**Background**

Households with hard floors, rugs and pets want clean floors every day without doing the work or handling dust. They need a robot that vacuums and mops, with a dock that charges it and empties its dust bin. We plan to make 50,000 sets a year.

**Goals**

- Clean in orderly lanes, in the dark as well as in daylight, and find the way back to the dock.
- Pass under furniture with 110 mm of clearance, and notice when it is about to wedge itself.
- Drive in between chair legs 400 mm apart, turn round there and come out.
- Cross door sills up to 20 mm high and climb ramps of 15 degrees.
- Run for 2.5 hours on a charge.
- Give 2.7 kPa of suction.
- Carry at least 250 ml of dust and 200 ml of water.
- Let the owner leave the dock alone until it has taken at least five full bins.
- Reduce germs on hard floors without chemicals.

**Constraints**

- The robot weighs no more than 4 kg, so that anyone can carry it upstairs.
- The dock fits a space 300 mm wide, 240 mm deep and 400 mm high, apart from its cord. It stands against a wall.
- The dock runs from a 230 V household socket without an earth contact, and draws no more than 730 W.
- The robot notices an obstacle before it pushes with 5 N, and does not drive off a stair.
- It works indoors, among hair, grit and mop water. The owner changes or cleans brushes, filter, cloth and battery with no more than a screwdriver.
- Household appliance safety to IEC 60335-1 and 60335-2-2; any light it sends out is safe for the eyes.

The designer's answer:

**What sills and ramps ask of the wheels**

I size the drive for the full 4 kg, or 39 N. A 15 degree ramp takes 39 x sin 15 = 10 N. On 70 mm tyres that is 10 x 0.035 / 2 = 0.18 N m a wheel. A 20 mm sill is harder: its edge lies 31.6 mm ahead of the axle, so half the weight needs 19.6 x 0.0316 = 0.62 N m for a moment.

A 12 V brushed can motor with 56:1 of spur gears gives 0.32 N m rated and 0.66 at its current limit. At the peak the last mesh carries 0.66 / 0.0168 = 39 N. On a nylon tooth 5 wide, module 0.8, that is about 33 MPa with a form factor of 0.3.

Two 686 bearings sit in the arm's hub, 7 apart, and the tyre's middle is only 2 beyond the inner one. Under 20 N that bearing sees 26 N; at peak torque the last gear loads the outer one with some 70 N.

**A body that turns on the spot**

A square front reaches into corners, but its own corners must stay within 200 mm of the turning point to get out from between the chair legs. If it reaches as far forward as sideways, that limits it to 283 mm of width, and the two wheel modules alone span 288. A round body, 350 across with its rubbing ridge, turns within about 356 because the axle lies 3 from its centre. A side brush reaches 48 beyond the body for the edges.

The order from the front is caster, battery and main board, wheels, roller, bin. With the bin at the rear, the air path from roller to bin is short and the robot empties by backing into the dock.

**Wheels that follow when the belly rides up**

The belly lies 10 above the floor. On a 20 mm sill, fixed axles would leave the tyres hanging 10 in the air. Each wheel therefore trails on an arm that drops 22. A spring pulls with 16 N at 41 above the pivot, and the axle lies 70 behind it: 16 x 41 / 70 = 9.4 N, or 10.5 with the module's own weight. The force falls to about 8 N at 10 of drop and 5 N at the end. On the ramp the two tyres carry at least the springs' 21 N, which asks for a grip of 0.48 at most; rubber should give that on dry floors.

**A nose that climbs and feels**

The bumper's foot is bevelled at 37 degrees from 20.4 above the floor. A small skid leads the sill's edge on to a second bevel on the bottom cover.

One central switch would miss hits on the flanks. The bumper instead slides 3 on a nose pin and swings 0.55 degrees about it. A hit on one flank pushes that end in by 3, half by sliding and half by swinging, and trips that side's switch. Its two springs push with 2.3 N, and 4.3 N at the stop. The switch levers add at most 0.5 N.

**Brushes and air**

The roller is 40 across in a mouth 176 wide, with two bristle rows and two soft blades. Its housing floats, so the roller can sink 1.9 and rise 3.8; a folded rubber bellows joins it to the bin. The roller's motor and 6.9:1 gears give 0.044 N m, or 2.2 N at the bristle tips, and 0.12 N m at peak. The side brush has the wheels' 56:1 ratio and gives 0.08 N m, 1 N at its 80 mm reach. Carpet drag on both is to be tested. A bought 30 W blower rated at 2,700 Pa draws through the bin's pleated filter.

**Dust, water and mop in one drawer**

The bin slides out at the rear. Its dust room has 81 cm² of floor and is 48 deep. The filter's frame takes about 67 ml of that, and the spout, water tunnel and props a little more, so about 300 ml remains. Water lies on both sides, joined under the dust room, and a small pump wets the cloth. The mop plate hangs from the bin by two hooks, while two pegs take its drag.

**Finding the way in the dark**

A camera would keep the robot 80 high, but needs light. A turning laser scanner does not, and brings the height to 98. A belt turns it at 300 rpm on one 6804 bearing with 3.5 mN m; the bearing's drag is to be measured. Slip rings would wear, so two coils carry the power and light down the axis carries the ranges. The turret over it rests on three switches, which report low furniture.

Four infrared windows watch for stairs, and three more look forward and sideways.

**A dock that sucks the bin empty**

Five bins hold 1.5 litres. Kept in the robot at the same depth, they would take a third of its footprint. The dock holds a bag of about 1.8 litres instead, and a 700 W fan empties the bin through its rear port.

Three infrared beams lead the robot in, two horns centre it, and the rubber mouth flares 8 beyond the port on each side. At 20 kPa the dock's lid, about 0.033 m² inside its gasket, carries 660 N, so it has ribs 17 deep and lands on the chamber's wall. A vacuum switch stops the fan at 15 kPa. A partition keeps the fan's air away from the mains boards.

**Making 50,000 a year**

At this volume nearly every plastic piece is injection moulded. That asks for even walls, mostly 2 in the robot and 3 or more in the dock, 0.6 degrees of draft, and slides where windows, grille, hinge eyes or catches open sideways. ABS serves for most; polycarbonate where light passes, and for bin and top plate. Acetal gears run against nylon ones. The dock's base, partition and fan housing are of flame-retardant grades. Flaps and bellows are pressed in EPDM, gaskets and the bin's seals are die-cut foam, wheel axles are turned, charge contacts are stamped and the dock's riser is sawn tube.

Motors, bearings, blower, fan, pump, pleated filters, battery, supply and switches are bought.

**Power and leads**

Eight 18650 cells give 14.8 V x 5.2 Ah = 77 Wh. Nearly every lead in the robot plugs into the main board. Those to the wheel arms, roller and bumper have slack. Plugs must differ in series or pole count wherever a swap could do damage; the program only places them.

**Building and servicing**

The chassis takes the brush gears, switches, wheel modules, caster, roller housing, ducts, blower, main board and scanner in that order. The upper shell closes over the plugged leads; bumper, bottom cover, battery and brushes follow. The dock is built from its base upward.

The owner unclips the guard to lift out the roller. The side brush has one screw and the battery door two. Filter, cloth and bag come out by hand.

**Check against the brief**

- Height 98 under 110, and turning circle 356 between legs 400 apart: met. Wedging under furniture: to be tested.
- Dock 269 by 215 by 350, hinge included, in a space of 300 by 240 by 400: met with the lid shut. Open, the lid reaches about 560 high, so in a 400 high space the dock must be drawn out to change the bag; whether the buyer accepts that is still to be asked.
- Robot mass: about 3.6 kg estimated, to be weighed.
- Sills: the nose clears 20 met square on. At the wheels, friction alone would need a grip of 31.6 / 15 = 2.1, beyond rubber, so the tread's blocks must hook on the edge; the climb is to be tested, and the blocks deepened if they slip. Met aslant, sills over 15 still stop the robot: missed. When the bumper trips or the robot stops gaining ground in a doorway that the scanner sees open, the control program backs it off, turns it square to the sill and tries again; how squarely it must stand is to be tested.
- Ramp: met on torque, 0.18 against 0.32 N m; grip to be tested.
- Obstacles: springs and levers take 4.8 N at the stop, which leaves 0.2 N for friction: to be tested, with softer springs if it takes more. Stairs: to be tested.
- Running time: 2.5 hours allows 31 W on average, and the blower alone takes 30 at full power. Missed at full suction; to be tested at a lower setting. The control program keeps the blower at full power on rugs, which it tells by the roller motor's current, and runs it low enough elsewhere that the whole robot averages 31 W, rugs included; the other drives' draw has to be measured, to show how much rug that allows.
- Suction: the blower's rated 2,700 Pa only equals the 2.7 kPa asked and leaves nothing for filter and leaks: not shown. It is to be tested at the mouth, and a stronger blower chosen if it falls short.
- Dust, about 300 ml against 250: met. Water, about 250 ml by estimate: to be measured. Bag, 1.8 litres or nearly six bins against five: met by volume.
- Dock power: the fan takes 700 W, and the 30 W supply draws more than 30 with its losses, so the dock's controller switches the charging pins off while the fan runs: to be tested.
- Lanes and homing: to be tested.
- Germs: four UV-C diodes shine from a strip 18 wide, which passes in 0.04 s at the wheels' rated 0.49 m/s. The dose is doubtful: it has to be worked out from the diodes' output and tested, and may call for more diodes or a slower pass.
- Service: one cross-head screwdriver is enough, but reaching the battery's plug through its narrow notch is to be tested. Hair, grit and mop water: to be tested.
- Safety standards, insulation without an earth, and eye safety: to be tested.

Some weak spots stay open. The turret's posts are only 3.2 by 2.6, so that they hide little of the laser's view, and a hard side hit can break them; before release they must be made thicker or of steel. The scanner's bearing is held by its press fits alone; their hold once the ABS has crept must be worked out, and a retainer added if it is too weak. If the robot's mouth is blocked during emptying, 15 kPa on the filter pulls 49 N on its clamp, which would break if it hung from its two hooks alone. Two props therefore stand on the bin's floor, clear of the flap that swings in at the inlet, and catch the clamp's bars once these sag by 0.2. Each prop takes up to 20 N and would buckle at about 55. The part of the filter ahead of the props bends each bar with some 123 N mm; at 4.4 deep that is about 17 MPa, where a bar 1.4 deep would see 150. Hair may catch on the props, and whether the filter's paper bears the pull is to be tested.

The sill manoeuvre and the blower's setting are work for the control program, to be proven before the robot is sold.

design.py (build123d, millimetres) builds the pieces and their assembly, and ends with product, the parts list, where each made piece names the folder of its shop programs. Its other words: bodies: what moves as one, the first standing still; joins: how the copies of a body hold; joints: a tree, each at 0 in the pose drawn; after: joints that move first; stops: copies that meet at the end of a range; couples: gears, screws, belts and cables; followers: pushed along until they touch; rolls: how it runs on the floor; springs: their two ends; cables: drawn only; order: each copy with the way it comes from, and how far; show: about six seconds of the product at work; along: threaded on before the wire is fixed; beside: lies by the product; bends: pressed aside as the other moves; limbs: a latch, tab or flap that bends as part of its piece; yearly: how many are made in a year; spec: the ratings, loads, sizes and flows of such a product; turn: leaves its place by turning; drives: what moves each axis. Part 1 of 5:

FILE: design.py
"""Laser-mapping robot vacuum and mop, with the dock that charges and empties it. The robot's front is -y."""
import math
from functools import cache

from build123d import *


# Mouldings and fastenings
WALL, DRAFT, PRESS, CRUSH, BOND = 2, 0.6, 0.04, 0.1, 0.1  # PRESS: interference of a knurled or captive pin; CRUSH: of a moulded peg or pocket; BOND: play of a glued seat
SCREWS = {2.2: (4.2, 1.8, 1.75, 2.5), 2.9: (5.5, 2.4, 2.3, 3.3), 2: (4, 1.6, 2, 2.3), 2.5: (5, 2.1, 2.5, 2.8)}  # size: head, its height, pilot, clearance

# Body
BODY_R, WAIST_Z, LEAN, FLANK = 174, 28, 3.3, 2.2  # the side wall is widest at the waist and leans in above it
BELLY_Z, BELLY_R, BELLY_RISE = 10, 148, 17  # flat underside, and the angle of its ramp
SKIRT_Z, EAVE_Z, RIM_Z = 19.7, 78.8, 80
PLATE_Z, PLATE_TOP, PLATE_R = 20, 22, 163.5  # chassis plate
RIB_X, CROSS_RIBS, RIB_TOP = (-29, -13, 14, 30, 60, 74), [(-52, -75, 74), (-33, -75, 74), (-15, -29, 102)], 32
FRONT_RIBS = [(34, -143), (-34, -143), (58, -136)]
TUB_R, TUB_TOP, TUB_WALL, TUB_ANGLES = 160.6, 64, 2.6, (24, 54)  # the chassis's wall in the front quarter that has no brush
FRONT_WALLS = [((68, -82), (124, -82)), ((68, -102), (122, -102)), ((100, -82), (100, -123.5))]
REAR_WALLS = [((118, 92), (138, 92)), ((138, 92), (126.5, 106)), ((130.6, 43.5), (159, 43.5))]  # each side, round speaker and exhaust
BELLY_RIBS = [((0, -46.5), (104, -46.5)), ((0, -12.5), (104, -12.5)), ((104, -60), (104, 5)), ((76, -112), (76, -46.5)), ((88, -46.5), (88, -12.5)), ((31, -114), (31, -139)),
              ((31, -114), (60, -114)), ((0, 6), (15, 6)), ((108, 46), (108, 96)), ((108, 60), (132, 60)), ((108, 80), (121, 80))]  # each side
SHELF_Z, DECK_Z, DECK_TOP, DECK_R = 72.6, 74, 76.5, 157.5  # upper shell under the top plate
TOP_R, TOP_Z = 161, 78.5
BUMPER_END, SHELL_END, BUMPER_TRAVEL = 6, 16, 3
RIDGE_ARC, STRIP_R, STRIP_Z = 67, 166.5, 17.7
STRIP_SCREW_R, STRIP_SCREW_ANGLES = 170, (10, 38, 56, 86)  # from the front, each way
BUMPER_BEVEL, COVER_BEVEL = (-173.5, 20.4, 37), (-163.1, 15.9, 30)  # on these the nose rides up a step of 20: y and z of a point, and the slope
SKID, NOSE_SCREW_SEAT = (4, -166.3, 15.3), 18.7  # half width, heel and sole of the skid that leads from one bevel to the other; the screws beside it are sunk
FRONT_WINDOW, SIDE_WINDOW, SIDE_WINDOW_ANGLE = (42, 16, 55.5), (12, 34, 47), 78  # width, height, height of the middle
SIDE_WINDOW_Y, WINDOW_SURROUND = -35, (2.4, 0.6)  # surround: width and depth
GRILLE_Y, GRILLE_Z, GRILLE_D, GRILLE_PITCH, GRILLE_SLANT = 62, 48, 38, 5.5, 35
BUTTON_Y, BUTTON_D, BUTTON_OFFSET, BUTTON_TRAVEL = -113, 33, 8, 0.3
KEY_PLAY = 0.4  # keys and turret have this much room before and after their switches' travel
CLIFF_R, CLIFF_ANGLES, CLIFF_SIZE, CLIFF_EARS = 157, (17, 64), (28, 12), (35, 3.6)
EDGE_NOTCHES, TONGUE_ANGLES = [(0, 18, 1.4), (45, 22, 3), (-45, 22, 3)], (0, 33, -33)  # notches in the bottom cover's edge: angle, length, depth
BELLY_SCREWS = [(s * x, y) for x, y in ((69.5, -120), (69.5, -40), (124, 50), (121, 103.5)) for s in (1, -1)]
BELLY_SEAT, BELLY_BOSS = 15.5, 17.5
SHELL_SCREWS, SHELL_SEAT = [(s * x, y) for x, y in ((34, -146), (80, -82), (118, 92)) for s in (1, -1)], 62
LUG_X, SPRING_LUG_Y, SWITCH_LUG_Y, LUG, LUG_PLAY = 154.5, -32, -3, (2.4, 3), 1.4  # the bumper's lugs, and their room to each side
NOSE_Y, NOSE_PIN, BUMPER_SWING = -164.5, 3.4, 0.55  # the bumper slides on this pin and swings about it, so a hit on one flank trips that side's switch alone
SWITCH_PRESSED, SWITCH_PITCH = 5.35, 6.5  # every cam ends this far from its switch's holes, the low end of the operating band of 6.8 +- 1.5
SWITCH_Y, DROP_SWITCH_AT = SWITCH_LUG_Y + LUG[1] + BUMPER_TRAVEL + SWITCH_PRESSED, (116, -51.5 + SWITCH_PRESSED)
LEVER_AT, LEVER_LIFT = (-5.4, 4.7, 2.9), 12.5  # hinge and slope of a microswitch's lever
BUMPER_SPRING, BUMPER_SPRING_Z = (7, 0.5, 18), 23.3  # outside, wire, fitted length
CONTACT_ANGLE, CONTACT_SIZE, CONTACT_Z, CONTACT_T, CONTACT_REACH = 14, (20, 6.5), 71.2, 0.38, 21.5  # charging contacts on the rear band
RECEIVER_ANGLE, RECEIVER_R = 5, 163.5  # dock receivers, set back between vanes in the rear band

# Battery, UV strip and main board
DOOR_X, DOOR_Y, DOOR_SCREWS, DOOR_SEAT = 71, (-108, -50), [(-26, -58), (35, -58)], 12.6
PACK, PACK_Y, BAY_ROOF = (133, 37.5, 37.5), -86, 50.2  # eight 18650 cells in a sleeve
PLUG_NOTCH = (39, 58.5, PACK_Y, -53)  # through it the pack is unplugged from the underside of the main board
UV_AT, UV_SIZE, UV_PITCH, UV_BOARD_Z, UV_PEG_X = (5, -25), (144, 18), 41, 14.2, 41
BOARD_Z, BOARD_T, BOARD_X, BOARD_Y, BOARD_NOSE = 57, 1.6, 72, (-110, -48), (31, -135)
BOARD_SCREWS = [(-62, -99), (62, -99), (-62, -73), (62, -73), (0, -90)]
SENSOR_BOARD, SENSOR_PEG_X, SENSOR_PEG, SENSOR_EYE_X = (24, 8, 1), 10, 1.6, 3.5  # emitter and receiver lie at the eyes
HOOD_H, HOOD_SLOPE, PLUG_HOLE = 4.3, 14, (10, 7)  # the hole passes a JST GH plug
PLUGS = {"right wheel": (-61, -52.5), "roller": (-49, -52.5), "pump": (-41, -52.5), "speaker": (-33, -52.5), "turret": (-25, -52.5), "index": (-16, -52.5), "UV": (-7, -52.5), "lidar": (2, -52.5),
         "receivers": (12, -52.5), "lidar motor": (22, -52.5), "charge": (30, -52.5), "blower": (41, -52.5), "left wheel": (61, -52.5), "battery": (47, -61), "side brush": (-38, -105.5), "front": (38, -105.5), "mop": (-61, -105.5),
         **{f"{hand} {name}": (s * x, y) for s, hand in ((1, "left"), (-1, "right"))
            for name, x, y in (("drop", 68, -62), ("bump", 68, -78), ("wall", 68, -86.5), ("side cliff", 68, -95.5), ("front cliff", 50, -105.5))}}  # on the main board
SPEAKER_AT, MOP_SENSOR_AT, MOP_SENSOR = (-138, 68), (-126.5, 96), (4.1, 3.1, 1.6)

# Gears: teeth, module, profile shift
PINION, WHEEL_48, PINION_COARSE, WHEEL_42 = (12, 0.6, 0.3), (48, 0.6, -0.3), (12, 0.8, 0.3), (42, 0.8, -0.3)
WHEEL_64, PINION_17, WHEEL_22 = (64, 0.6, -0.3), (17, 0.8, 0), (22, 0.8, 0)
BACKLASH, PIN_D = 0.14, 2
TIERS = (2.3, 7.6, 11.4, 14.4)  # from a gear case's outer face: where the last, middle and first stages start, and the top
CASE_SPLIT, CASE_ROOF, CASE_TOP = 7.5, 14.7, 16.5
# Can motors: diameter, length, shaft, its length, boss, screw pitch, screw
WHEEL_MOTOR, ROLLER_MOTOR = (27.7, 37.8, 2.3, 14.4, 10, 16, 2.5), (27.7, 37.8, 2.3, 12, 10, 16, 2.5)
BRUSH_MOTOR, LIDAR_MOTOR = (24.4, 25, 2.3, 6.5, 6, 17, 2), (24.4, 12.3, 2, 8, 6, 17, 2)

# Drive wheels; the arm's points are measured from the axle, rearward and up
TYRE_D, TYRE_W, TYRE_X, RIM_D, TYRE_STRETCH, TREAD_BLOCKS = 70, 17, 109.5, 60, 1.3, 24
AXLE_Y, ARM_X, ARM_DROP = 3, 127.5, 18
ARM_PIVOT, ARM_EYE, ARM_PEG, ARM_TRAIN = (-70, -9), (-71, 32), (-69, 31.5), (160, 205, 150)
ARM_SCREWS, ARM_SEAT, ARM_TUBE, ARM_HUB = [(-19, -14.2), (-37, 19.4), (-60.5, 13.6)], 9.3, 23.5, 10
PIVOT_PIN, PIVOT_SEATS, PIVOT_ENDS = (4, 32), (101.5, 132), (100.4, 132.8)
WELL_ROOF, WELL_FRONT, SPRING_POST_Y = 59.8, -50.3, 16
WHEEL_SPRING = (7.5, 1)  # outside, wire
AXLE_SHAFT, AXLE_COLLAR = ((5, 7), (6.007, 12.3), (5, 5)), (7.6, 2)  # diameter and length of wheel seat, journal and gear seat, and of the collar between the bearings

# Caster
CASTER_Y, CASTER_WELL, CASTER_TRAIL, CASTER_D, CASTER_W = -132, 23.5, 8, 26, 22
FORK_TOP, CASTER_ROOF, STEM_D, STEM_TOP = 30, 35, 5, 45

# Side brush
BRUSH_AT, BRUSH_REACH, BRUSH_ARM, BRUSH_TURN, BRUSH_HUB_D = (-105.5, -97.5), 80, 42, 46, 23
BRUSH_TRAIN, BRUSH_LID_SCREWS = (-42, -33, -8), [(-94.8, -79.4), (-43.4, -118.6), (-68, -139.5)]
BRUSH_SEAT, BRUSH_ARM_Z, BRUSH_DROOP, SPINDLE = 9.5, 9.3, 9, (8, 5.4)  # spindle: journal and square

# Roller; the gear case's points are measured from its axis, forward and up
ROLLER_Y, ROLLER_D, CORE_D, CORE_X, STRIP_X, CHEVRON = 38, 40, 21, (-81.5, 87), (-81, 84.5), 5
MOUTH_X, MOUTH_Y, GUARD_X, GUARD_Y, GUARD_Z = (-84.5, 91.5), (21, 56), 103.5, (15.5, 76), 5
ROLLER_BITE, BLADE_R, SCRAPER_Y = 1, 19.6, (56.2, 63.4)  # the floor bends the bristles by the bite
SCRAPER_STUDS = [(x, 59) for x in (-78, -47, 3.5, 54, 85)]
WIRE_X, WIRE_D, WIRE_Y, LATCH_X = (-25.5, 32.5), 1.2, (19.2, 57.2), 40
HOOK_X, LATCH_Y = 58, (62.5, 67.7)
TUNNEL_R, HOUSING_Z, THROAT, THROAT_END = 20.8, 7, (29, 20, 40), 66  # half width, bottom and top of the throat
FLOAT_PIVOT, FLOAT_ARMS, FLOAT_DROP, FLOAT_ANGLE, FLOAT_STOPS = (-6, 15.3), (-25, 75), 2.5, 5, (-36, 85)  # the roller sinks 1.9 and rises 3.8
FOLDS = [(1, 1), (4.5, 4.2), (8, 1), (11.5, 4.2), (15, 1)]  # of the bellows: behind the throat's end, and out from its sides
ROLLER_TRAIN, ROLLER_CASE_X, ROLLER_CASE_TOP = (48, 45), -86.5, 12.3
ROLLER_CASE_SCREWS, ROLLER_COVER_SCREWS = [(0, 24.5), (-21.5, 12)], [(-12, 6.5), (35.7, 12.7), (8.4, 35.3)]
BAY_X, BAY_Y, BAY_DECK = 105, (13.5, 81.8), 47.5

# Lidar
TURRET_D, TURRET_RING_D, TURRET_BAND_Z, HEIGHT, HEAD_D = 70, 76, 91, 98, 62
LENS_Z, LASER_X, LENS_X = 85, -16, 17
LIDAR_Z, LIDAR_SCREWS, LIDAR_SWITCH_ANGLES, TURRET_Z = 61, [(42, 0), (0, 42), (-39, -16), (0, -42)], (120, 235, 305), 69.4
LIDAR_MOTOR_AT, BELT_Z, BELT_D, DRUM_R, PULLEY_R = (40, -23), 66.6, 1.5, 29.5, 3.5
POST, INDEX_R, INDEX_TEETH, INDEX_FORK = (3.2, 2.6), 23, 15, (6.4, 4.2, 5.4)  # width and depth of the turret's posts
LIDAR_BOARD, LIDAR_BOARD_TOP, LIDAR_BOARD_SCREWS, LIDAR_PLUG_AT, COIL_LEAD_AT = (-16, 16, -19, 9), 47.5, [(-11.5, 0), (11.5, 0)], (0, -15), (0, -4.4)

# Blower and ducts
BLOWER_AT, BLOWER_R, BLOWER_Z, BLOWER_H, BLOWER_EARS, EAR_R = (62, 46), 33, 57.5, 13, (200, 345), 39
NOZZLE, DUCT_X, DUCT_TOP, DUCT_SCREW = (42, 9, 33), 26, 65, (-32, 66)  # nozzle: its end, and its two sides

# Bin and tank
BIN_X, BIN_WING, BIN_FRONT, BIN_Z, BIN_TOP = 96.5, 111.5, 85, 12.4, 64  # above the chassis plate the tank is as wide as the wings
BIN_SCREWS = [(-33, 155), (33, 155), (-86, 113), (68, 124.5), (81, 114)]
DUST_X, DUST_Y, PORT, POCKET = 64, (138, 156), (20, 14.6, 34), (14, 158.3, 36)  # half width, and bottom and top or front and floor
FILTER, FILTER_AT, FILTER_CATCH, OUTLET = (90, 36, 7), (109, 45.8), (47.8, 55), (23, 55.8, 61.8)
PREFILTER_T, FILTER_SEAL_T, LID_SEAL_T, LID_HOOK = 1.5, 1, 3, (4, 49.3, 52.5)  # the first two as squeezed; hook: half width, tip, catch
CLAMP_BAR, PROP = (14.75, 4.4), (2.6, 108, 117)  # bars of the filter's clamp: distance from the middle, depth; the bin's props under them: width, and y of both ends' centres
INLET_FLAP, PORT_FLAP, FLAP_SWING, FLAP_STUD = (87.05, 37.8, 57, 17.2), (158, 28.6, 38.6, 13.5), 70, (2.2, 2.6)  # seat, hinge, width, drop; stud: size, height over the hinge
LID_AXIS, LID_STUB, LID_SWING, LID_HOOK_BEND, LATCH_TRAVEL = (89.6, 62), (2.3, 3), 100, 8, 2.5  # stub: size, and length under the lid
PUMP_AT, PUMP_D, SPIGOT_Y, FILL_AT, PUMP_PLUG_X, MOP_PEGS = (-77, 108), 12, 2.8, (82, 103), -77, [(-70, 134), (70, 134)]
LATCH_SPRING = (5, 0.5, 24)  # outside, wire, fitted length
MOP_POCKET, MOP_HOOK_X, MOP_CATCH, MOP_Z, MOP_NOSE = (77, 91.5, 24), 84.2, (135, 19), 4, 8  # pocket: sides and roof; catch: its edge

# Dock, measured from its own middle
DOCKED_Y, DOCK_AWAY = 254, 560  # behind the robot's middle when docked, and how far the robot has driven out
DOCK_A, DOCK_B, DOCK_ARCS, DOCK_TAPER, DOCK_WALL = 134.5, 105, (220, 150, 82), 0.6, 3  # arcs: front, side, corner
INNER = 3.4  # walls of the dock's inner mouldings, which bear 20 kPa of vacuum
DOCK_Z, DOCK_FLOOR, SEAM_Z, LID_Z, DOCK_H = 3, 5, 173, 343, 350
FACE_X, FACE_Z, FACE_CORNER, RECESS = 106, 124, 18, (80, -68, 88, 118)  # recess: half width, back, knee, top
DISPLAY_D, DISPLAY_Z, GRIP_X = 67, 270, 39
VENT_Y, VENT_Z, VENT_PITCH, VENT_D, VENT_GRID = -47, 76, (6, 5), 3, (15, 13)
RISER_AT, RISER_D, TROUGH_TOP, INLET_Z = (-92, 5), 31.75, 39, 296
CHAMBER_X, CHAMBER_Z, CHAMBER_INSET = -60, 186, 20
FAN_AT, FAN_Z, FAN_D, FAN_H, FAN_CUP_Z = (22, 16), 181, 104, 128, 46
FAN_FEET, FAN_FOOT_R, FAN_LUGS, FAN_LUG_R = (-70, 95, 190), 47, (35, 145, 215, 325), 64
EXHAUST_FILTER, FAN_LEAD, PARTITION_PEGS, LEAD_NOTCH = (44, 57, 105), (33, -40), (60, 200), (64, 81, -58)  # filter: bore radius, foot, top; lead: radius and angle
SUPPLY_AT, SUPPLY_SIZE, SUPPLY_HOLES, SUPPLY_Z = (27, 30), (76.2, 50.8), (69.9, 44.5), 14
DOCK_BOARD_AT, DOCK_BOARD, DOCK_BOARD_HOLES = (82, -24), (66, 50), [(x, y) for x in (-29, 29) for y in (-21, 21)]
DOCK_PLUGS = {"mains": (-1, 16.5), "supply in": (-17, 16.5), "fan": (13.5, 16.5), "supply out": (-20, -20.5), "pins": (-12, -20.5), "beacon": (-2.5, -20.5), "lamps": (11, -20.5)}
COVER_SCREWS, FEET = [(-31, -56), (31, -50), (-72, -28), (-78, 30)], [(-88, -48), (88, -48), (-75, 58), (75, 58)]
DOCK_RIBS = [(-50, 20, 86), (6, -4, 92), (46, -14, 88), (76, -56, 72), (100, -50, 54)], [(-18, 48, 120), (20, -50, 120), (40, -104, 110), (74, -66, 66)]  # along y and along x
FACE_SCREWS, FACE_TAB_Z, CORD_Z, CORD_D = [(-52, -58), (44, -58)], 37, 24, 6
CORD_HOLE, CORD_WALL, LAMP_LEAD_Y, BAG_LEAD_X = (12, 10.8), 100.9, -87.5, -68
DOCK_HINGE, HINGE_R, LID_PIN, KNUCKLE_X, HINGE_LUG_X = (107.3, 347.3), 2.6, (2.5, 50), (9, 19.7), (20, 25)
LID_FOLD, MAGNET_AT, MAGNET = 270, (0, -91.3), (6, 3)
LID_RIB_X, LID_RIB_Y, LID_RIB_Z, LID_RING = (-75, -45, -15, 15, 45, 75), (-26, 26), 330, (21.5, 23.8)  # ring: set in from the edge
PIN_REACH, PIN_STROKE = 11.7, 5  # of the charging pins
HORN_X, HORN, MOUTH_FLARE, BEACON_BOARD, BEACON_PITCH = 67, (18, 22), 10, (24, 10, 1), 4.2  # the horns centre the robot, and the mouth's flare takes up 8 to each side
VACUUM_SWITCH_AT, LAMP_PLUGS = (-40, 215), {"dock board": -17, "bag": 6.5, "vacuum": 19.5}


# ---------------------------------------------------------------- sketches and features
def tan(angle):
    return math.tan(math.radians(angle))


def polar(r, angle, at=(0, 0)):
    return at[0] + r * math.cos(math.radians(angle)), at[1] + r * math.sin(math.radians(angle))


def flank(z):
    """Radius of the side wall at a height above the waist."""
    return BODY_R - (z - WAIST_Z) * tan(LEAN)


def ramp(r):
    """Height of the underside at a radius."""
    return BELLY_Z + max(r - BELLY_R, 0) * tan(BELLY_RISE)


def rect(x0, x1, y0, y1, r=0):
    with BuildSketch() as sketch:
        with Locations(((x0 + x1) / 2, (y0 + y1) / 2)):
            Rectangle(abs(x1 - x0), abs(y1 - y0))
        if r:
            fillet(sketch.vertices(), r)
    return sketch.sketch


def oblong(w, h, r=0, at=(0, 0)):
    return rect(at[0] - w / 2, at[0] + w / 2, at[1] - h / 2, at[1] + h / 2, r)


def disc(d, *places):
    with BuildSketch() as sketch:
        with Locations(*(places or [(0, 0)])):
            Circle(d / 2)
    return sketch.sketch


def hexagon(across):
    with BuildSketch() as sketch:
        RegularPolygon(across / 2, 6, major_radius=False)
    return sketch.sketch


def outline(*points, r=0):
    area = sum(a[0] * b[1] - a[1] * b[0] for a, b in zip(points, points[1:] + points[:1]))
    with BuildSketch() as sketch:
        Polygon(*(points if area > 0 else points[::-1]), align=None)
        if r:
            fillet(sketch.vertices(), r)
    return sketch.sketch


def hull(*circles):
    """The outline drawn tight round circles (x, y, r), listed anticlockwise."""
    pairs = list(zip(circles, circles[1:] + circles[:1]))
    out = [math.degrees(math.atan2(b[1] - a[1], b[0] - a[0]) - math.acos((a[2] - b[2]) / math.dist(a[:2], b[:2]))) for a, b in pairs]
    with BuildSketch() as sketch:
        with BuildLine():
            for k, (a, b) in enumerate(pairs):
                Line(polar(a[2], out[k], a), polar(b[2], out[k], b))
                CenterArc(a[:2], a[2], out[k - 1], (out[k] - out[k - 1]) % 360)
        make_face()
    return sketch.sketch


def slot(a, b, width):
    return hull((*a, width / 2), (*b, width / 2))


def ribs(width, *lines):
    return Sketch() + [slot(a, b, width) for a, b in lines]


def stadium(w, h):
    x, y = max(w - h, 0) / 2, max(h - w, 0) / 2
    return slot((-x, -y), (x, y), min(w, h))


def both(sketch):
    """A sketch and its mirror image across x = 0."""
    return sketch + sketch.mirror(Plane.YZ)


def pad(profile, z0, z1, draft=DRAFT, on=Plane.XY, mode=Mode.ADD):
    """Extrudes a sketch from z0 to z1; it narrows on the way by the draft."""
    plane, way, solids = on.offset(z0), on.z_dir * (z1 - z0), []
    for face in profile.faces():
        solid = Solid.extrude(plane * face, way)
        if draft:
            sides = [f for f in solid.faces() if abs(f.normal_at().dot(on.z_dir)) < 0.5]
            solid = solid.draft(sides, Plane(plane.origin, z_dir=way), draft)
        solids.append(solid)
    add(solids, mode=mode)


def pocket(profile, z0, z1, draft=DRAFT, on=Plane.XY):
    pad(profile, z0, z1, draft, on, Mode.SUBTRACT)


def block(profile, z0, z1, on=Plane.XY):
    pad(profile, z0, z1, 0, on)


def pierce(profile, z0, z1, on=Plane.XY):
    pad(profile, z0, z1, 0, on, Mode.SUBTRACT)


def turned(*section, mode=Mode.ADD, start=0, arc=360, place=Location()):
    """Revolves a section of (radius, height) points about z."""
    face = (Plane.XZ * outline(*section)).faces()[0].rotate(Axis.Z, start)
    add(place * Solid.revolve(face, arc, Axis.Z), mode=mode)


def pilots(size, places, z0, z1, on=Plane.XY):
    """Cored holes for thread-forming screws, with a lead-in at z0."""
    pocket(disc(SCREWS[size][2] + 0.1, *places), z0, z1, 0.9, on)
    pocket(disc(size + 0.1, *places), z0, z0 + math.copysign(0.4, z1 - z0), 25, on)


def seat(d, z0, z1, tight=PRESS / 2):
    """A bearing's seat, open at z0: a lead-in, then a land 3 long that the ring is pressed into, down to a shoulder."""
    land = z1 + math.copysign(3, z0 - z1)
    pierce(disc(d - tight), land, z1)
    pocket(disc(d - tight), land, z0, -2)


def clearances(size, places, z0, z1, on=Plane.XY):
    pierce(disc(SCREWS[size][3], *places), z0, z1, on)


def facing(angle):
    """An upright plane through the body's axis whose normal points outward, at an angle from the front."""
    return Plane.XZ.rotated((0, 0, angle))


def side(sign):
    """The upright plane that looks to +x or -x; its first axis runs rearward on +x and forward on -x."""
    return facing(90 * sign)


def cone(inset, mode):
    """The side wall's surface above the waist, set in."""
    turned((0, WAIST_Z - 5), (flank(WAIST_Z - 5) - inset, WAIST_Z - 5), (flank(RIM_Z) - inset, RIM_Z), (0, RIM_Z), mode=mode, start=90)


def teeth(gear):
    """Involute spur teeth, 20 degree pressure angle, the first on +x."""
    count, module, shift = gear
    pitch, alpha = count * module / 2, math.radians(20)
    base, tip, root = pitch * math.cos(alpha), pitch + module * (1 + shift), pitch - module * (1.25 - shift)
    involute = lambda r: math.tan(a := math.acos(min(base / r, 1))) - a
    half = lambda r: math.degrees((module * (math.pi / 2 + 2 * shift * math.tan(alpha)) - BACKLASH / 2) / (2 * pitch) + involute(pitch) - involute(r))
    radii, edges = (root, (max(root, base) + tip) / 2 - 0.1 * module, tip), []
    for k in range(count):
        rise, fall = ([polar(r, 360 * k / count + s * half(r)) for r in radii] for s in (-1, 1))
        edges += [Edge.make_three_point_arc(*rise), Edge.make_line(rise[2], fall[2]), Edge.make_three_point_arc(*fall[::-1]),
                  Edge.make_line(fall[0], polar(root, 360 * (k + 1) / count - half(root)))]
    return Sketch([Face(Wire(edges))])


def tip_r(gear):
    return gear[1] * (gear[0] / 2 + 1 + gear[2])


def train(start, meshes, angles, turn=0):
    """Centres and tooth phases of a gear train, from its output back to the motor. meshes: (wheel, pinion) pairs."""
    centres, phases = [start], [turn]
    for (wheel, pinion), angle in zip(meshes, angles):
        centres.append(polar(wheel[1] * (wheel[0] + pinion[0]) / 2, angle, centres[-1]))
        phases.append(angle + 180 + (180 + (angle - phases[-1]) * wheel[0]) / pinion[0])
    return centres, phases


def mirrored(part):
    with BuildPart() as other:
        add(part.mirror(Plane.XY))
    return other.part


# Sizes that follow from the named ones
STAGES, ROLLER_STAGES = [(WHEEL_42, PINION_COARSE), (WHEEL_48, PINION), (WHEEL_48, PINION)], [(WHEEL_22, PINION_17), (WHEEL_64, PINION)]
ARM_GEARS, ARM_PHASES = train((0, 0), STAGES, ARM_TRAIN)
BRUSH_GEARS, BRUSH_PHASES = train(BRUSH_AT, STAGES, BRUSH_TRAIN, BRUSH_TURN)
ROLLER_GEARS, ROLLER_PHASES = train((0, 0), ROLLER_STAGES, ROLLER_TRAIN)
AXLE_Z, ROLLER_Z = TYRE_D / 2, ROLLER_D / 2 - ROLLER_BITE
PIVOT_Y, PIVOT_Z = AXLE_Y + ARM_PIVOT[0], AXLE_Z + ARM_PIVOT[1]
SPRING_X, SPRING_Z = ARM_X + CASE_SPLIT + 1.25, AXLE_Z + ARM_EYE[1]
ARM_TOP = AXLE_Z + ARM_GEARS[1][1] + 16.9
AFT = facing(180)  # sketches seen from behind, extruded along +y
STRIP_SCREWS = [polar(STRIP_SCREW_R, s * a - 90) for a in STRIP_SCREW_ANGLES for s in (1, -1)]
WINDOWS = [(facing(0), 0, FRONT_WINDOW), (side(1), SIDE_WINDOW_Y, SIDE_WINDOW), (side(-1), -SIDE_WINDOW_Y, SIDE_WINDOW)]
CLIFF_LEADS = [polar(CLIFF_R, s * a - 90) for a in CLIFF_ANGLES for s in (1, -1)]
SENSOR_PEGS = [(s * SENSOR_PEG_X, 0) for s in (1, -1)]
CLIFFS = [Rot(Z=s * a) for a in CLIFF_ANGLES for s in (1, -1)]
CONTACTS = [Rot(Z=s * CONTACT_ANGLE) for s in (1, -1)]
CONTACT_SCREW_R = flank(CONTACT_Z) - CONTACT_REACH + 0.4
BUTTONS = [(0, BUTTON_Y + s * BUTTON_OFFSET) for s in (1, -1)]
EARS = [polar(EAR_R, a, BLOWER_AT) for a in BLOWER_EARS]
BULKHEAD_Y, LUG_TOP = BAY_Y[1] + WALL, BUMPER_SPRING_Z + BUMPER_SPRING[0] / 2 + 0.8
BRUSH_ROOF = PLATE_Z + CASE_ROOF
SIDE_WALL = [(BODY_R - 0.4, SKIRT_Z), (BODY_R, WAIST_Z), (flank(EAVE_Z), EAVE_Z), (flank(DECK_Z) - FLANK + 0.1, EAVE_Z),
             (flank(DECK_Z) - FLANK, DECK_Z), (BODY_R - FLANK, WAIST_Z), (BODY_R - FLANK + 0.1, SKIRT_Z)]
RIM_SECTION = [(TOP_R, 74.9), (164.6, 74.9), (168.9, 77.9), (168.9, EAVE_Z), (170.8, EAVE_Z), (170.4, RIM_Z), (169, RIM_Z), (164, 76.2), (TOP_R, 76.2)]


# ---------------------------------------------------------------- the robot's skin, built about the body's axis on the floor
def surround(plane, u, size):
    """The shallow frame that is sunk round a window."""
    (w, h, z), (width, depth) = size, WINDOW_SURROUND
    with BuildPart() as frame:
        pad(Pos(u, z) * stadium(w + 2 * width, h + 2 * width), BODY_R + 1, BODY_R - 11, 2, plane)
        cone(depth, Mode.SUBTRACT)
    return frame.part


def bevel_nose(y, z, slope):
    """Takes away what lies under a plane that falls rearward across the nose."""
    low = z - 8 * tan(slope)
    pierce(outline((y - 2, z + 2 * tan(slope)), (y + 8, low), (y - 2, low)), -BODY_R, BODY_R, Plane.YZ)


def make_bumper():
    with BuildPart() as bumper:
        turned(*SIDE_WALL, start=90)
        pocket(rect(-200, 200, BUMPER_END + 0.3, 200), SKIRT_Z, RIM_Z, -DRAFT)
        turned((BODY_R - 1, 23), (BODY_R + 0.8, 25), (BODY_R + 1, WAIST_Z), (BODY_R + 0.8, 31.5), (BODY_R - 1, 34), start=-90 - RIDGE_ARC, arc=2 * RIDGE_ARC)  # rubbing ridge
        with BuildPart():  # screw columns, kept inside the leaning wall
            pad(disc(4.6, *STRIP_SCREWS), SKIRT_Z, DECK_Z, -DRAFT)
            turned((0, SKIRT_Z), (BODY_R - 1, SKIRT_Z), (BODY_R - 1, WAIST_Z), (flank(DECK_Z) - 1, DECK_Z), (0, DECK_Z), mode=Mode.INTERSECT, start=90)
        pilots(2.2, STRIP_SCREWS, SKIRT_Z, SKIRT_Z + 9)
        bevel_nose(*BUMPER_BEVEL)
        for plane, u, (w, h, z) in WINDOWS:
            pocket(Pos(u, z) * stadium(w + 0.8, h + 0.8), BODY_R + 1, BODY_R - 11, 2, plane)
            add(surround(plane, u, (w, h, z)), mode=Mode.SUBTRACT)
    return bumper.part


def board_post(at, root, top, on=Plane.XY, peg=SENSOR_BOARD[2]):
    """A post with a peg that a small board is pressed onto."""
    pad(disc(3.2, at), root, top, 1, on)
    block(disc(SENSOR_PEG + CRUSH, at), top, top + math.copysign(peg, top - root), on)


def window(plane, u, size):
    """Infrared window: a pane that follows the wall, a flange behind the wall and two pegged posts for a sensor board."""
    w, h, z = size
    with BuildPart() as pane:
        pad(Pos(u, z) * stadium(w + 0.1, h + 0.1), BODY_R - 14, BODY_R, 1, plane)
        cone(0.7, Mode.INTERSECT)
        with BuildPart():
            block(Pos(u, z) * stadium(w + 3.5, h + 3.5), BODY_R - 14, BODY_R, plane)
            cone(FLANK, Mode.INTERSECT)
        cone(FLANK + 1.2, Mode.SUBTRACT)
        for s in (1, -1):
            a, b = (u + s * SENSOR_PEG_X, z) if w > h else (u, z + s * SENSOR_PEG_X)
            board_post((a, b), math.sqrt(flank(b) ** 2 - a * a) - 2.6, window_seat(u, size), plane)
    return pane.part


def window_seat(u, size):
    return round(math.sqrt(flank(size[2]) ** 2 - u * u) - 7.4, 1)


def make_front_window():
    return window(*WINDOWS[0])


def make_left_window():
    return window(*WINDOWS[1])


def make_right_window():
    return window(*WINDOWS[2])


def hood(slope):
    """Black rubber that parts emitter and receiver all the way from their board to the pane, on which its middle wall presses"""
    with BuildPart() as baffle:
        block(oblong(15, 7.4, 1), 0, HOOD_H + 2)
        pierce(outline((-9, -0.5), (0, 0), (9, -0.5), (9, 6), (-9, 6)), -6, 6, Plane((0, 0, HOOD_H), x_dir=(1, 0, 0), z_dir=(0, -1, tan(slope))))
        block(slot(*SENSOR_PEGS, 5), 0, 1.5)
        pierce(both(oblong(4.2, 4.8, 0.6, (SENSOR_EYE_X, 0))) + disc(3, *SENSOR_PEGS), 0, 10)
    return baffle.part


def make_sensor_hood():
    return hood(HOOD_SLOPE)


def make_front_hood():
    return hood(0)


def make_bumper_strip():
    with BuildPart() as strip:
        turned((STRIP_R, STRIP_Z), (BODY_R - 1.6, STRIP_Z), (BODY_R - 0.5, STRIP_Z + 1), (BODY_R - 0.5, SKIRT_Z), (STRIP_R, SKIRT_Z), start=90)
        pierce(rect(-200, 200, BUMPER_END, 200), STRIP_Z, SKIRT_Z)
        for angle in TONGUE_ANGLES:  # tongues that run between chassis and bottom cover
            block(Rot(Z=angle) * outline((-28, -STRIP_R), (0, -STRIP_R - 2), (28, -STRIP_R), (11, 5.5 - STRIP_R), (-11, 5.5 - STRIP_R)), STRIP_Z, SKIRT_Z)
        block(both(outline((LUG_X - 4, SPRING_LUG_Y - 2), (STRIP_R - 1, SPRING_LUG_Y - 2), (STRIP_R + 2, 3), (LUG_X - 4, 3))), STRIP_Z, SKIRT_Z)
        lug = lambda y, width, inset=0: both(oblong(width - 2 * inset, LUG[1] - 2 * inset, at=(LUG_X, y + LUG[1] / 2)))
        pad(lug(SWITCH_LUG_Y, 4) + lug(SPRING_LUG_Y, LUG[0]), SKIRT_Z, LUG_TOP - 0.8)  # lugs for the switches and the return springs
        pad(lug(SPRING_LUG_Y, LUG[0], 0.08), LUG_TOP - 0.8, LUG_TOP, 38)  # a lead-in that lifts the spring off its shoulders
        pad(disc(NOSE_PIN, (0, NOSE_Y)), SKIRT_Z, LUG_TOP)
        pad(rect(-SKID[0], SKID[0], 3 - BODY_R, SKID[1]), STRIP_Z, SKID[2], 2)
        bevel_nose(*BUMPER_BEVEL)
        pocket(disc(4.6, *STRIP_SCREWS[:2]), STRIP_Z, NOSE_SCREW_SEAT, 2)
        clearances(2.2, STRIP_SCREWS, STRIP_Z, SKIRT_Z)
    return strip.part


def make_front_rim():
    with BuildPart() as rim:
        turned(*RIM_SECTION, start=90)
        pocket(rect(-200, 200, BUMPER_END, 200), DECK_Z, RIM_Z, -2)
    return rim.part


def make_rear_rim():
    with BuildPart() as rim:
        turned(*RIM_SECTION, start=-90)
        pocket(rect(-200, 200, -200, SHELL_END + 0.5), DECK_Z, RIM_Z, -2)
    return rim.part


def grille():
    """Slanting slots that fill a circle, as seen from the side."""
    slots = []
    for k in range(6):
        v = (k - 2.5) * GRILLE_PITCH
        u = math.sqrt((GRILLE_D / 2) ** 2 - v * v) - 2
        slots.append(Pos(GRILLE_Y, GRILLE_Z) * Rot(Z=GRILLE_SLANT) * slot((-u, v), (u, v), 2.6))
    return Sketch() + slots


def make_upper_shell():
    shelf_top, contact_screws = SHELF_Z + WALL, [polar(CONTACT_SCREW_R, 90 + s * CONTACT_ANGLE) for s in (1, -1)]
    with BuildPart() as shell:
        turned(*SIDE_WALL, start=-90)
        turned((PLATE_R - 1, SHELF_Z), (flank(SHELF_Z) - 1, SHELF_Z), (flank(SHELF_Z) - 1, shelf_top), (PLATE_R - 1, shelf_top), start=-90)
        with BuildPart():  # webs that close the gaps behind the bumper's ends
            turned((PLATE_R - 1.6, PLATE_TOP), (BODY_R - 1, PLATE_TOP), (BODY_R - 1, WAIST_Z), (flank(SHELF_Z) - 1, SHELF_Z), (PLATE_R - 2.2, SHELF_Z), start=90)
            pocket(rect(-200, 200, SHELL_END + 1.3, 200), PLATE_TOP, SHELF_Z, 0.8)
        pocket(rect(-200, 200, -200, SHELL_END - 0.3), SKIRT_Z, RIM_Z, -DRAFT)
        with BuildPart():  # inner skirt behind the bumper
            turned((PLATE_R - 1.6, PLATE_TOP), (PLATE_R + 0.4, PLATE_TOP), (PLATE_R - 0.2, SHELF_Z), (PLATE_R - 2.2, SHELF_Z), start=90)
            pocket(rect(-200, 200, SHELL_END + 1.3, 200), PLATE_TOP, SHELF_Z, 0.8)
            pocket(oblong(52, 20, at=(0, -PLATE_R)), PLATE_TOP, 67, 2)
            for s in (1, -1):
                pocket(Rot(Z=s * SIDE_WINDOW_ANGLE) * oblong(24, 20, at=(0, -PLATE_R)), PLATE_TOP, 67, 2)
            pocket(Rot(Z=-37) * oblong(104, 40, at=(0, -PLATE_R)), PLATE_TOP, 42, 2)
        turned((0, DECK_Z), (DECK_R - 2.2, DECK_Z), (DECK_R - 2, SHELF_Z), (PLATE_R - 0.2, SHELF_Z), (PLATE_R - 0.2, shelf_top), (DECK_R, shelf_top), (DECK_R - 0.2, DECK_TOP), (0, DECK_TOP))
        pocket(rect(-BIN_WING - 1.3, BIN_WING + 1.3, 100, 200), SKIRT_Z, BIN_TOP + 0.5, 1)
        for x in (50, 80):  # ribs that guide the bin and hold its lid down
            pad(both(rect(x - 1, x + 1, BIN_FRONT + 2, 140)), DECK_Z, BIN_TOP + 0.4)
        pad(disc(6.6, *SHELL_SCREWS), DECK_Z, SHELL_SEAT + WALL, 1)
        pilots(2.9, SHELL_SCREWS, SHELL_SEAT + WALL, DECK_Z - 0.5)
        pierce(disc(TURRET_RING_D + 1) + disc(46, BLOWER_AT), DECK_Z, DECK_TOP)
        well = DECK_TOP - 1.2 - 2 * KEY_PLAY - BUTTON_TRAVEL  # its floor takes the hand's force off the switches
        pad(disc(BUTTON_D + 7, (0, BUTTON_Y)), DECK_Z, well - WALL, 2)
        pocket(disc(BUTTON_D + 3.4, (0, BUTTON_Y)), DECK_TOP, well, 2)
        pad(disc(7.4, *BUTTONS), well - WALL, well - 7, 1)
        pierce(disc(4.3, *BUTTONS), well - 7, well)
        for place in CONTACTS:
            pocket(place * oblong(CONTACT_SIZE[0] + 0.8, 10, at=(0, BODY_R - 2)), BIN_TOP + 0.5, CONTACT_Z)
        for s in (1, -1):
            pad(Rot(Z=s * RECEIVER_ANGLE) * rect(-4.8, 4.8, RECEIVER_R - 2.5, BODY_R - 3.6), SHELF_Z, BIN_TOP + 0.6)
            pocket(Rot(Z=s * RECEIVER_ANGLE) * rect(-3.2, 3.2, RECEIVER_R - 4, BODY_R + 3), BIN_TOP + 0.5, CONTACT_Z)
        pad(disc(6, *contact_screws), DECK_Z, CONTACT_Z)
        pilots(2.2, contact_screws, CONTACT_Z, DECK_TOP)
        for s in (1, -1):
            pierce(grille(), s * 145, s * 180, Plane.YZ)
    return shell.part


def make_top_plate():
    with BuildPart() as plate:
        turned((TURRET_RING_D / 2 + 0.3, DECK_TOP), (TOP_R, DECK_TOP), (TOP_R, TOP_Z - 0.6), (TOP_R - 0.6, TOP_Z), (TURRET_RING_D / 2 + 0.3, TOP_Z))
        pierce(disc(BUTTON_D + 0.6, (0, BUTTON_Y)), DECK_TOP, TOP_Z)
    return plate.part


def make_button():
    """One half of the round key, about its middle, with the stem that reaches its switch."""
    with BuildPart() as key:
        flange = DECK_TOP - KEY_PLAY
        block(disc(BUTTON_D) & rect(-30, 30, 0.15, 30), flange, TOP_Z)
        block(disc(BUTTON_D + 2.6) & rect(-30, 30, 0.15, 30), flange - 1.2, flange)
        pocket(disc(BUTTON_D - 3) & rect(-30, 30, 1.7, 30), flange - 1.2, DECK_TOP + 0.2)
        pad(disc(4, (0, BUTTON_OFFSET)), DECK_TOP + 0.2, BOARD_Z + BOARD_T + 5, 0.5)
    return key.part


def wheel_opening():
    return both(outline((107.5, -38), (125, -38), (125, -50), (145, -50), (145, 23.5), (129, 23.5), (129, 42), (107.5, 42), r=1))


def cliff_outline(grow=0):
    (w, h), (span, ear) = CLIFF_SIZE, CLIFF_EARS
    return oblong(w + 2 * grow, h + 2 * grow, 2 + grow, (0, -CLIFF_R)) + oblong(span + 2 * grow, ear + 2 * grow, 1.2 + grow, (0, -CLIFF_R - 3.5))


def under_ramp(lift=0):
    """Takes away all that lies under the ramp."""
    turned((0, -5), (200, -5), (200, ramp(200) + lift), (BELLY_R, BELLY_Z + lift), (0, BELLY_Z + lift), mode=Mode.SUBTRACT)

def make_bottom_cover():
    top, edge = BELLY_Z + WALL, BODY_R - 2.5
    with BuildPart() as cover:
        turned((0, BELLY_Z), (BELLY_R, BELLY_Z), (edge, ramp(edge)), (BODY_R - 0.6, SKIRT_Z), (edge - 0.6, SKIRT_Z), (edge - 1.2, ramp(edge) + 1.7), (BELLY_R - 0.3, top), (0, top), start=90)
        pierce(rect(-200, 200, -200, SHELL_END) - disc(2 * STRIP_R - 4), BELLY_Z, SKIRT_Z)
        with BuildPart():
            pad(disc(10, *BELLY_SCREWS), BELLY_Z + 1, BELLY_BOSS, 2)
            pad(disc(34, BRUSH_AT), BELLY_Z + 1, top + 3.5, 2)
            for place in CLIFFS:
                pad(place * (cliff_outline(1.7) & disc(2 * STRIP_R - 4.1)), BELLY_Z + 1, STRIP_Z - 0.4)
            under_ramp(1)
        pocket(disc(6.6, *BELLY_SCREWS), BELLY_Z, BELLY_SEAT, 2)
        clearances(2.9, BELLY_SCREWS, BELLY_SEAT, BELLY_BOSS)
        with BuildPart(mode=Mode.SUBTRACT):  # shallow dishes that lead to the rear screws
            pad(Sketch() + [oblong(7.6, 14, 1.5, (x, y - 5)) for x, y in BELLY_SCREWS[-2:]], BELLY_Z, SKIRT_Z, 1)
            turned((0, BELLY_Z + 0.6), (BELLY_R, BELLY_Z + 0.6), (200, ramp(200) + 0.6), (0, ramp(200) + 0.6), mode=Mode.SUBTRACT)
        pierce(Pos(BRUSH_AT) * rect(-24, 30, -22, 42, 16), BELLY_Z, BELLY_Z + 0.5)  # dish that the side brush sweeps in
        for angle, length, depth in EDGE_NOTCHES:
            pierce(Rot(Z=angle) * oblong(length, 10, 4.5, (0, depth - STRIP_R - 3)), BELLY_Z, SKIRT_Z)
        bevel_nose(*COVER_BEVEL)
        pocket(disc(30, BRUSH_AT), BELLY_Z, top + 1.7, 2)
        pierce(disc(12, BRUSH_AT), top, top + 4)
        for x in (PIVOT_SEATS[0] + 0.6, PIVOT_SEATS[1] - 0.6):  # blades that hold the wheel pins up in their seats
            pad(both(oblong(2.4, 3.6, at=(x, PIVOT_Y))), top - 0.5, PIVOT_Z - PIVOT_PIN[0] / 2)
        pad(both(ribs(1.7, *BELLY_RIBS)), top, PLATE_Z - 0.3, 1)  # they bear on the chassis when the belly rides a threshold
        for x in FLOAT_ARMS:  # pads under the roller housing's pins
            block(oblong(3, 3.2, at=(x - 4, FLOAT_PIVOT[0])) + oblong(3, 3.2, at=(x + 4, FLOAT_PIVOT[0])), top, FLOAT_PIVOT[1] - 2)
        pierce(disc(2 * CASTER_WELL + 1.6, (0, CASTER_Y)), BELLY_Z, SKIRT_Z)
        pierce(rect(-DOOR_X, DOOR_X, *DOOR_Y, 3) + oblong(*UV_SIZE, 1, UV_AT) + wheel_opening(), BELLY_Z, top + 2)
        pierce(rect(-GUARD_X - 1, GUARD_X + 1, GUARD_Y[0] - 1, GUARD_Y[1] + 1.5, 1) + rect(-87, 87, GUARD_Y[1], GUARD_Y[1] + 4.5, 1), BELLY_Z, top)
        pierce(rect(-BIN_X + 1, BIN_X - 1, BIN_FRONT - 0.6, 200, 3) + (rect(-BIN_WING - 1, BIN_WING + 1, 100, 200) - disc(2 * BODY_R - 7)), BELLY_Z, SKIRT_Z)
        for place in CLIFFS:
            pierce(place * cliff_outline(0.1), BELLY_Z, SKIRT_Z)
    return cover.part


def make_cliff_window():
    """Dark cup of a cliff sensor, flush with the ramp."""
    top = PLATE_Z - 0.3
    with BuildPart() as cup:
        pad(cliff_outline(), top, BELLY_Z)
        under_ramp()
        with BuildPart(mode=Mode.SUBTRACT):
            pad(oblong(CLIFF_SIZE[0] - 2.6, CLIFF_SIZE[1] - 2.6, 0.7, (0, -CLIFF_R)), top, BELLY_Z)
            under_ramp(1.4)
        for x, _ in SENSOR_PEGS:
            board_post((x, -CLIFF_R), ramp(CLIFF_R) + 0.8, top - 1.6)
    return cup.part


def make_battery_door():
    top = BELLY_Z + WALL
    with BuildPart() as door:
        pad(rect(-DOOR_X + 0.3, DOOR_X - 0.3, DOOR_Y[0] + 0.3, DOOR_Y[1] - 0.3, 2.7), top, BELLY_Z, 8)
        block(both(rect(36, 50, DOOR_Y[0] - 2.5, DOOR_Y[0] + 2.5)), top, top + 1.4)  # tongues
        pad(disc(8.4, *DOOR_SCREWS), top, DOOR_SEAT + 1.6, 2)
        pocket(disc(5, *DOOR_SCREWS), BELLY_Z, DOOR_SEAT, 2)
        clearances(2.2, DOOR_SCREWS, DOOR_SEAT, DOOR_SEAT + 1.6)
        pierce(rect(-48, 50, -104, -67, 1.5), BELLY_Z, BELLY_Z + 0.25)  # seat of the rating label
    return door.part


def make_uv_cover():
    """About the middle of the strip."""
    (w, h), top = UV_SIZE, BELLY_Z + WALL
    with BuildPart() as cover:
        block(oblong(w - 0.5, h - 0.5, 0.8), BELLY_Z, top)
        block(oblong(w + 3, h + 1.8, 1), top, UV_BOARD_Z)
        pierce(oblong(w - 4, h - 4, 1), top - 0.2, UV_BOARD_Z)
        block(disc(4.4, (-UV_PEG_X, 0), (UV_PEG_X, 0)), top - 0.2, UV_BOARD_Z)
        block(disc(2, (-UV_PEG_X, 0), (UV_PEG_X, 0)), UV_BOARD_Z, UV_BOARD_Z + 1)
        with GridLocations(UV_PITCH, 0, 4, 1):
            pocket(oblong(11, 11, 1.5), BELLY_Z, top, 25)
        with GridLocations(UV_PITCH, h - 1, 3, 2):  # release slots
            pierce(oblong(8, 1.6), BELLY_Z, top)
        with GridLocations(w - 1, 0, 2, 1):
            pierce(oblong(1.6, 8), BELLY_Z, top)
    return cover.part


# ---------------------------------------------------------------- gears, shared by the wheels and the side brush
def cluster(pinion, wheel, step, top):
    """A pinion under a wheel, running on a steel pin."""
    with BuildPart() as gear:
        block(teeth(pinion), 0, step)
        block(teeth(wheel), step, top)
        pierce(disc(2 * tip_r(wheel) - 6.5) - disc(6), top - 1.2, top)
        pierce(disc(PIN_D + 0.1), 0, top)
    return gear.part


def make_first_gear():
    return cluster(PINION, WHEEL_48, TIERS[2] - TIERS[1], TIERS[3] - TIERS[1])


def make_second_gear():
    return cluster(PINION_COARSE, WHEEL_48, TIERS[1] - TIERS[0], TIERS[2] - TIERS[0] - 0.3)


def make_output_gear():
    width = TIERS[1] - TIERS[0] - 0.3
    with BuildPart() as gear:
        block(teeth(WHEEL_42), 0, width)
        pierce(disc(2 * tip_r(WHEEL_42) - 8) - disc(10), 2.4, width)
        pierce(disc(AXLE_SHAFT[2][0] - PRESS), 0, width)
    return gear.part


def make_motor_pinion():
    with BuildPart() as gear:
        block(teeth(PINION), 0, TIERS[3] - TIERS[2])
        pierce(disc(WHEEL_MOTOR[2] - PRESS), 0, 5)
    return gear.part


# ---------------------------------------------------------------- chassis
def brush_case(grow):
    """Outline of the side brush's gear room."""
    radii = (tip_r(WHEEL_42) + 0.45, tip_r(WHEEL_48) + 0.45, tip_r(WHEEL_48) + 0.45, 11.3)
    return Sketch() + [disc(2 * (r + grow), at) for r, at in zip(radii, BRUSH_GEARS)]


def battery_bay(grow=0):
    return oblong(PACK[0] + 1.2 + 2 * grow, PACK[1] + 1.6 + 2 * grow, 1.5 + grow, (0, PACK_Y))


def wheel_well(front, grow=0):
    inner, outer, rear = TYRE_X - 2 - grow, ARM_X + CASE_TOP + 1.5 + grow, AXLE_Y + TYRE_D / 2 + 4.3 + grow
    return outline((inner, front), (outer, front), (outer, 23.7 + grow), (ARM_X + 1.8 + grow, 23.7 + grow), (ARM_X + 1.8 + grow, rear), (inner, rear))


def switch_pegs(x, y):
    return [(x + s * SWITCH_PITCH / 2, y) for s in (1, -1)]
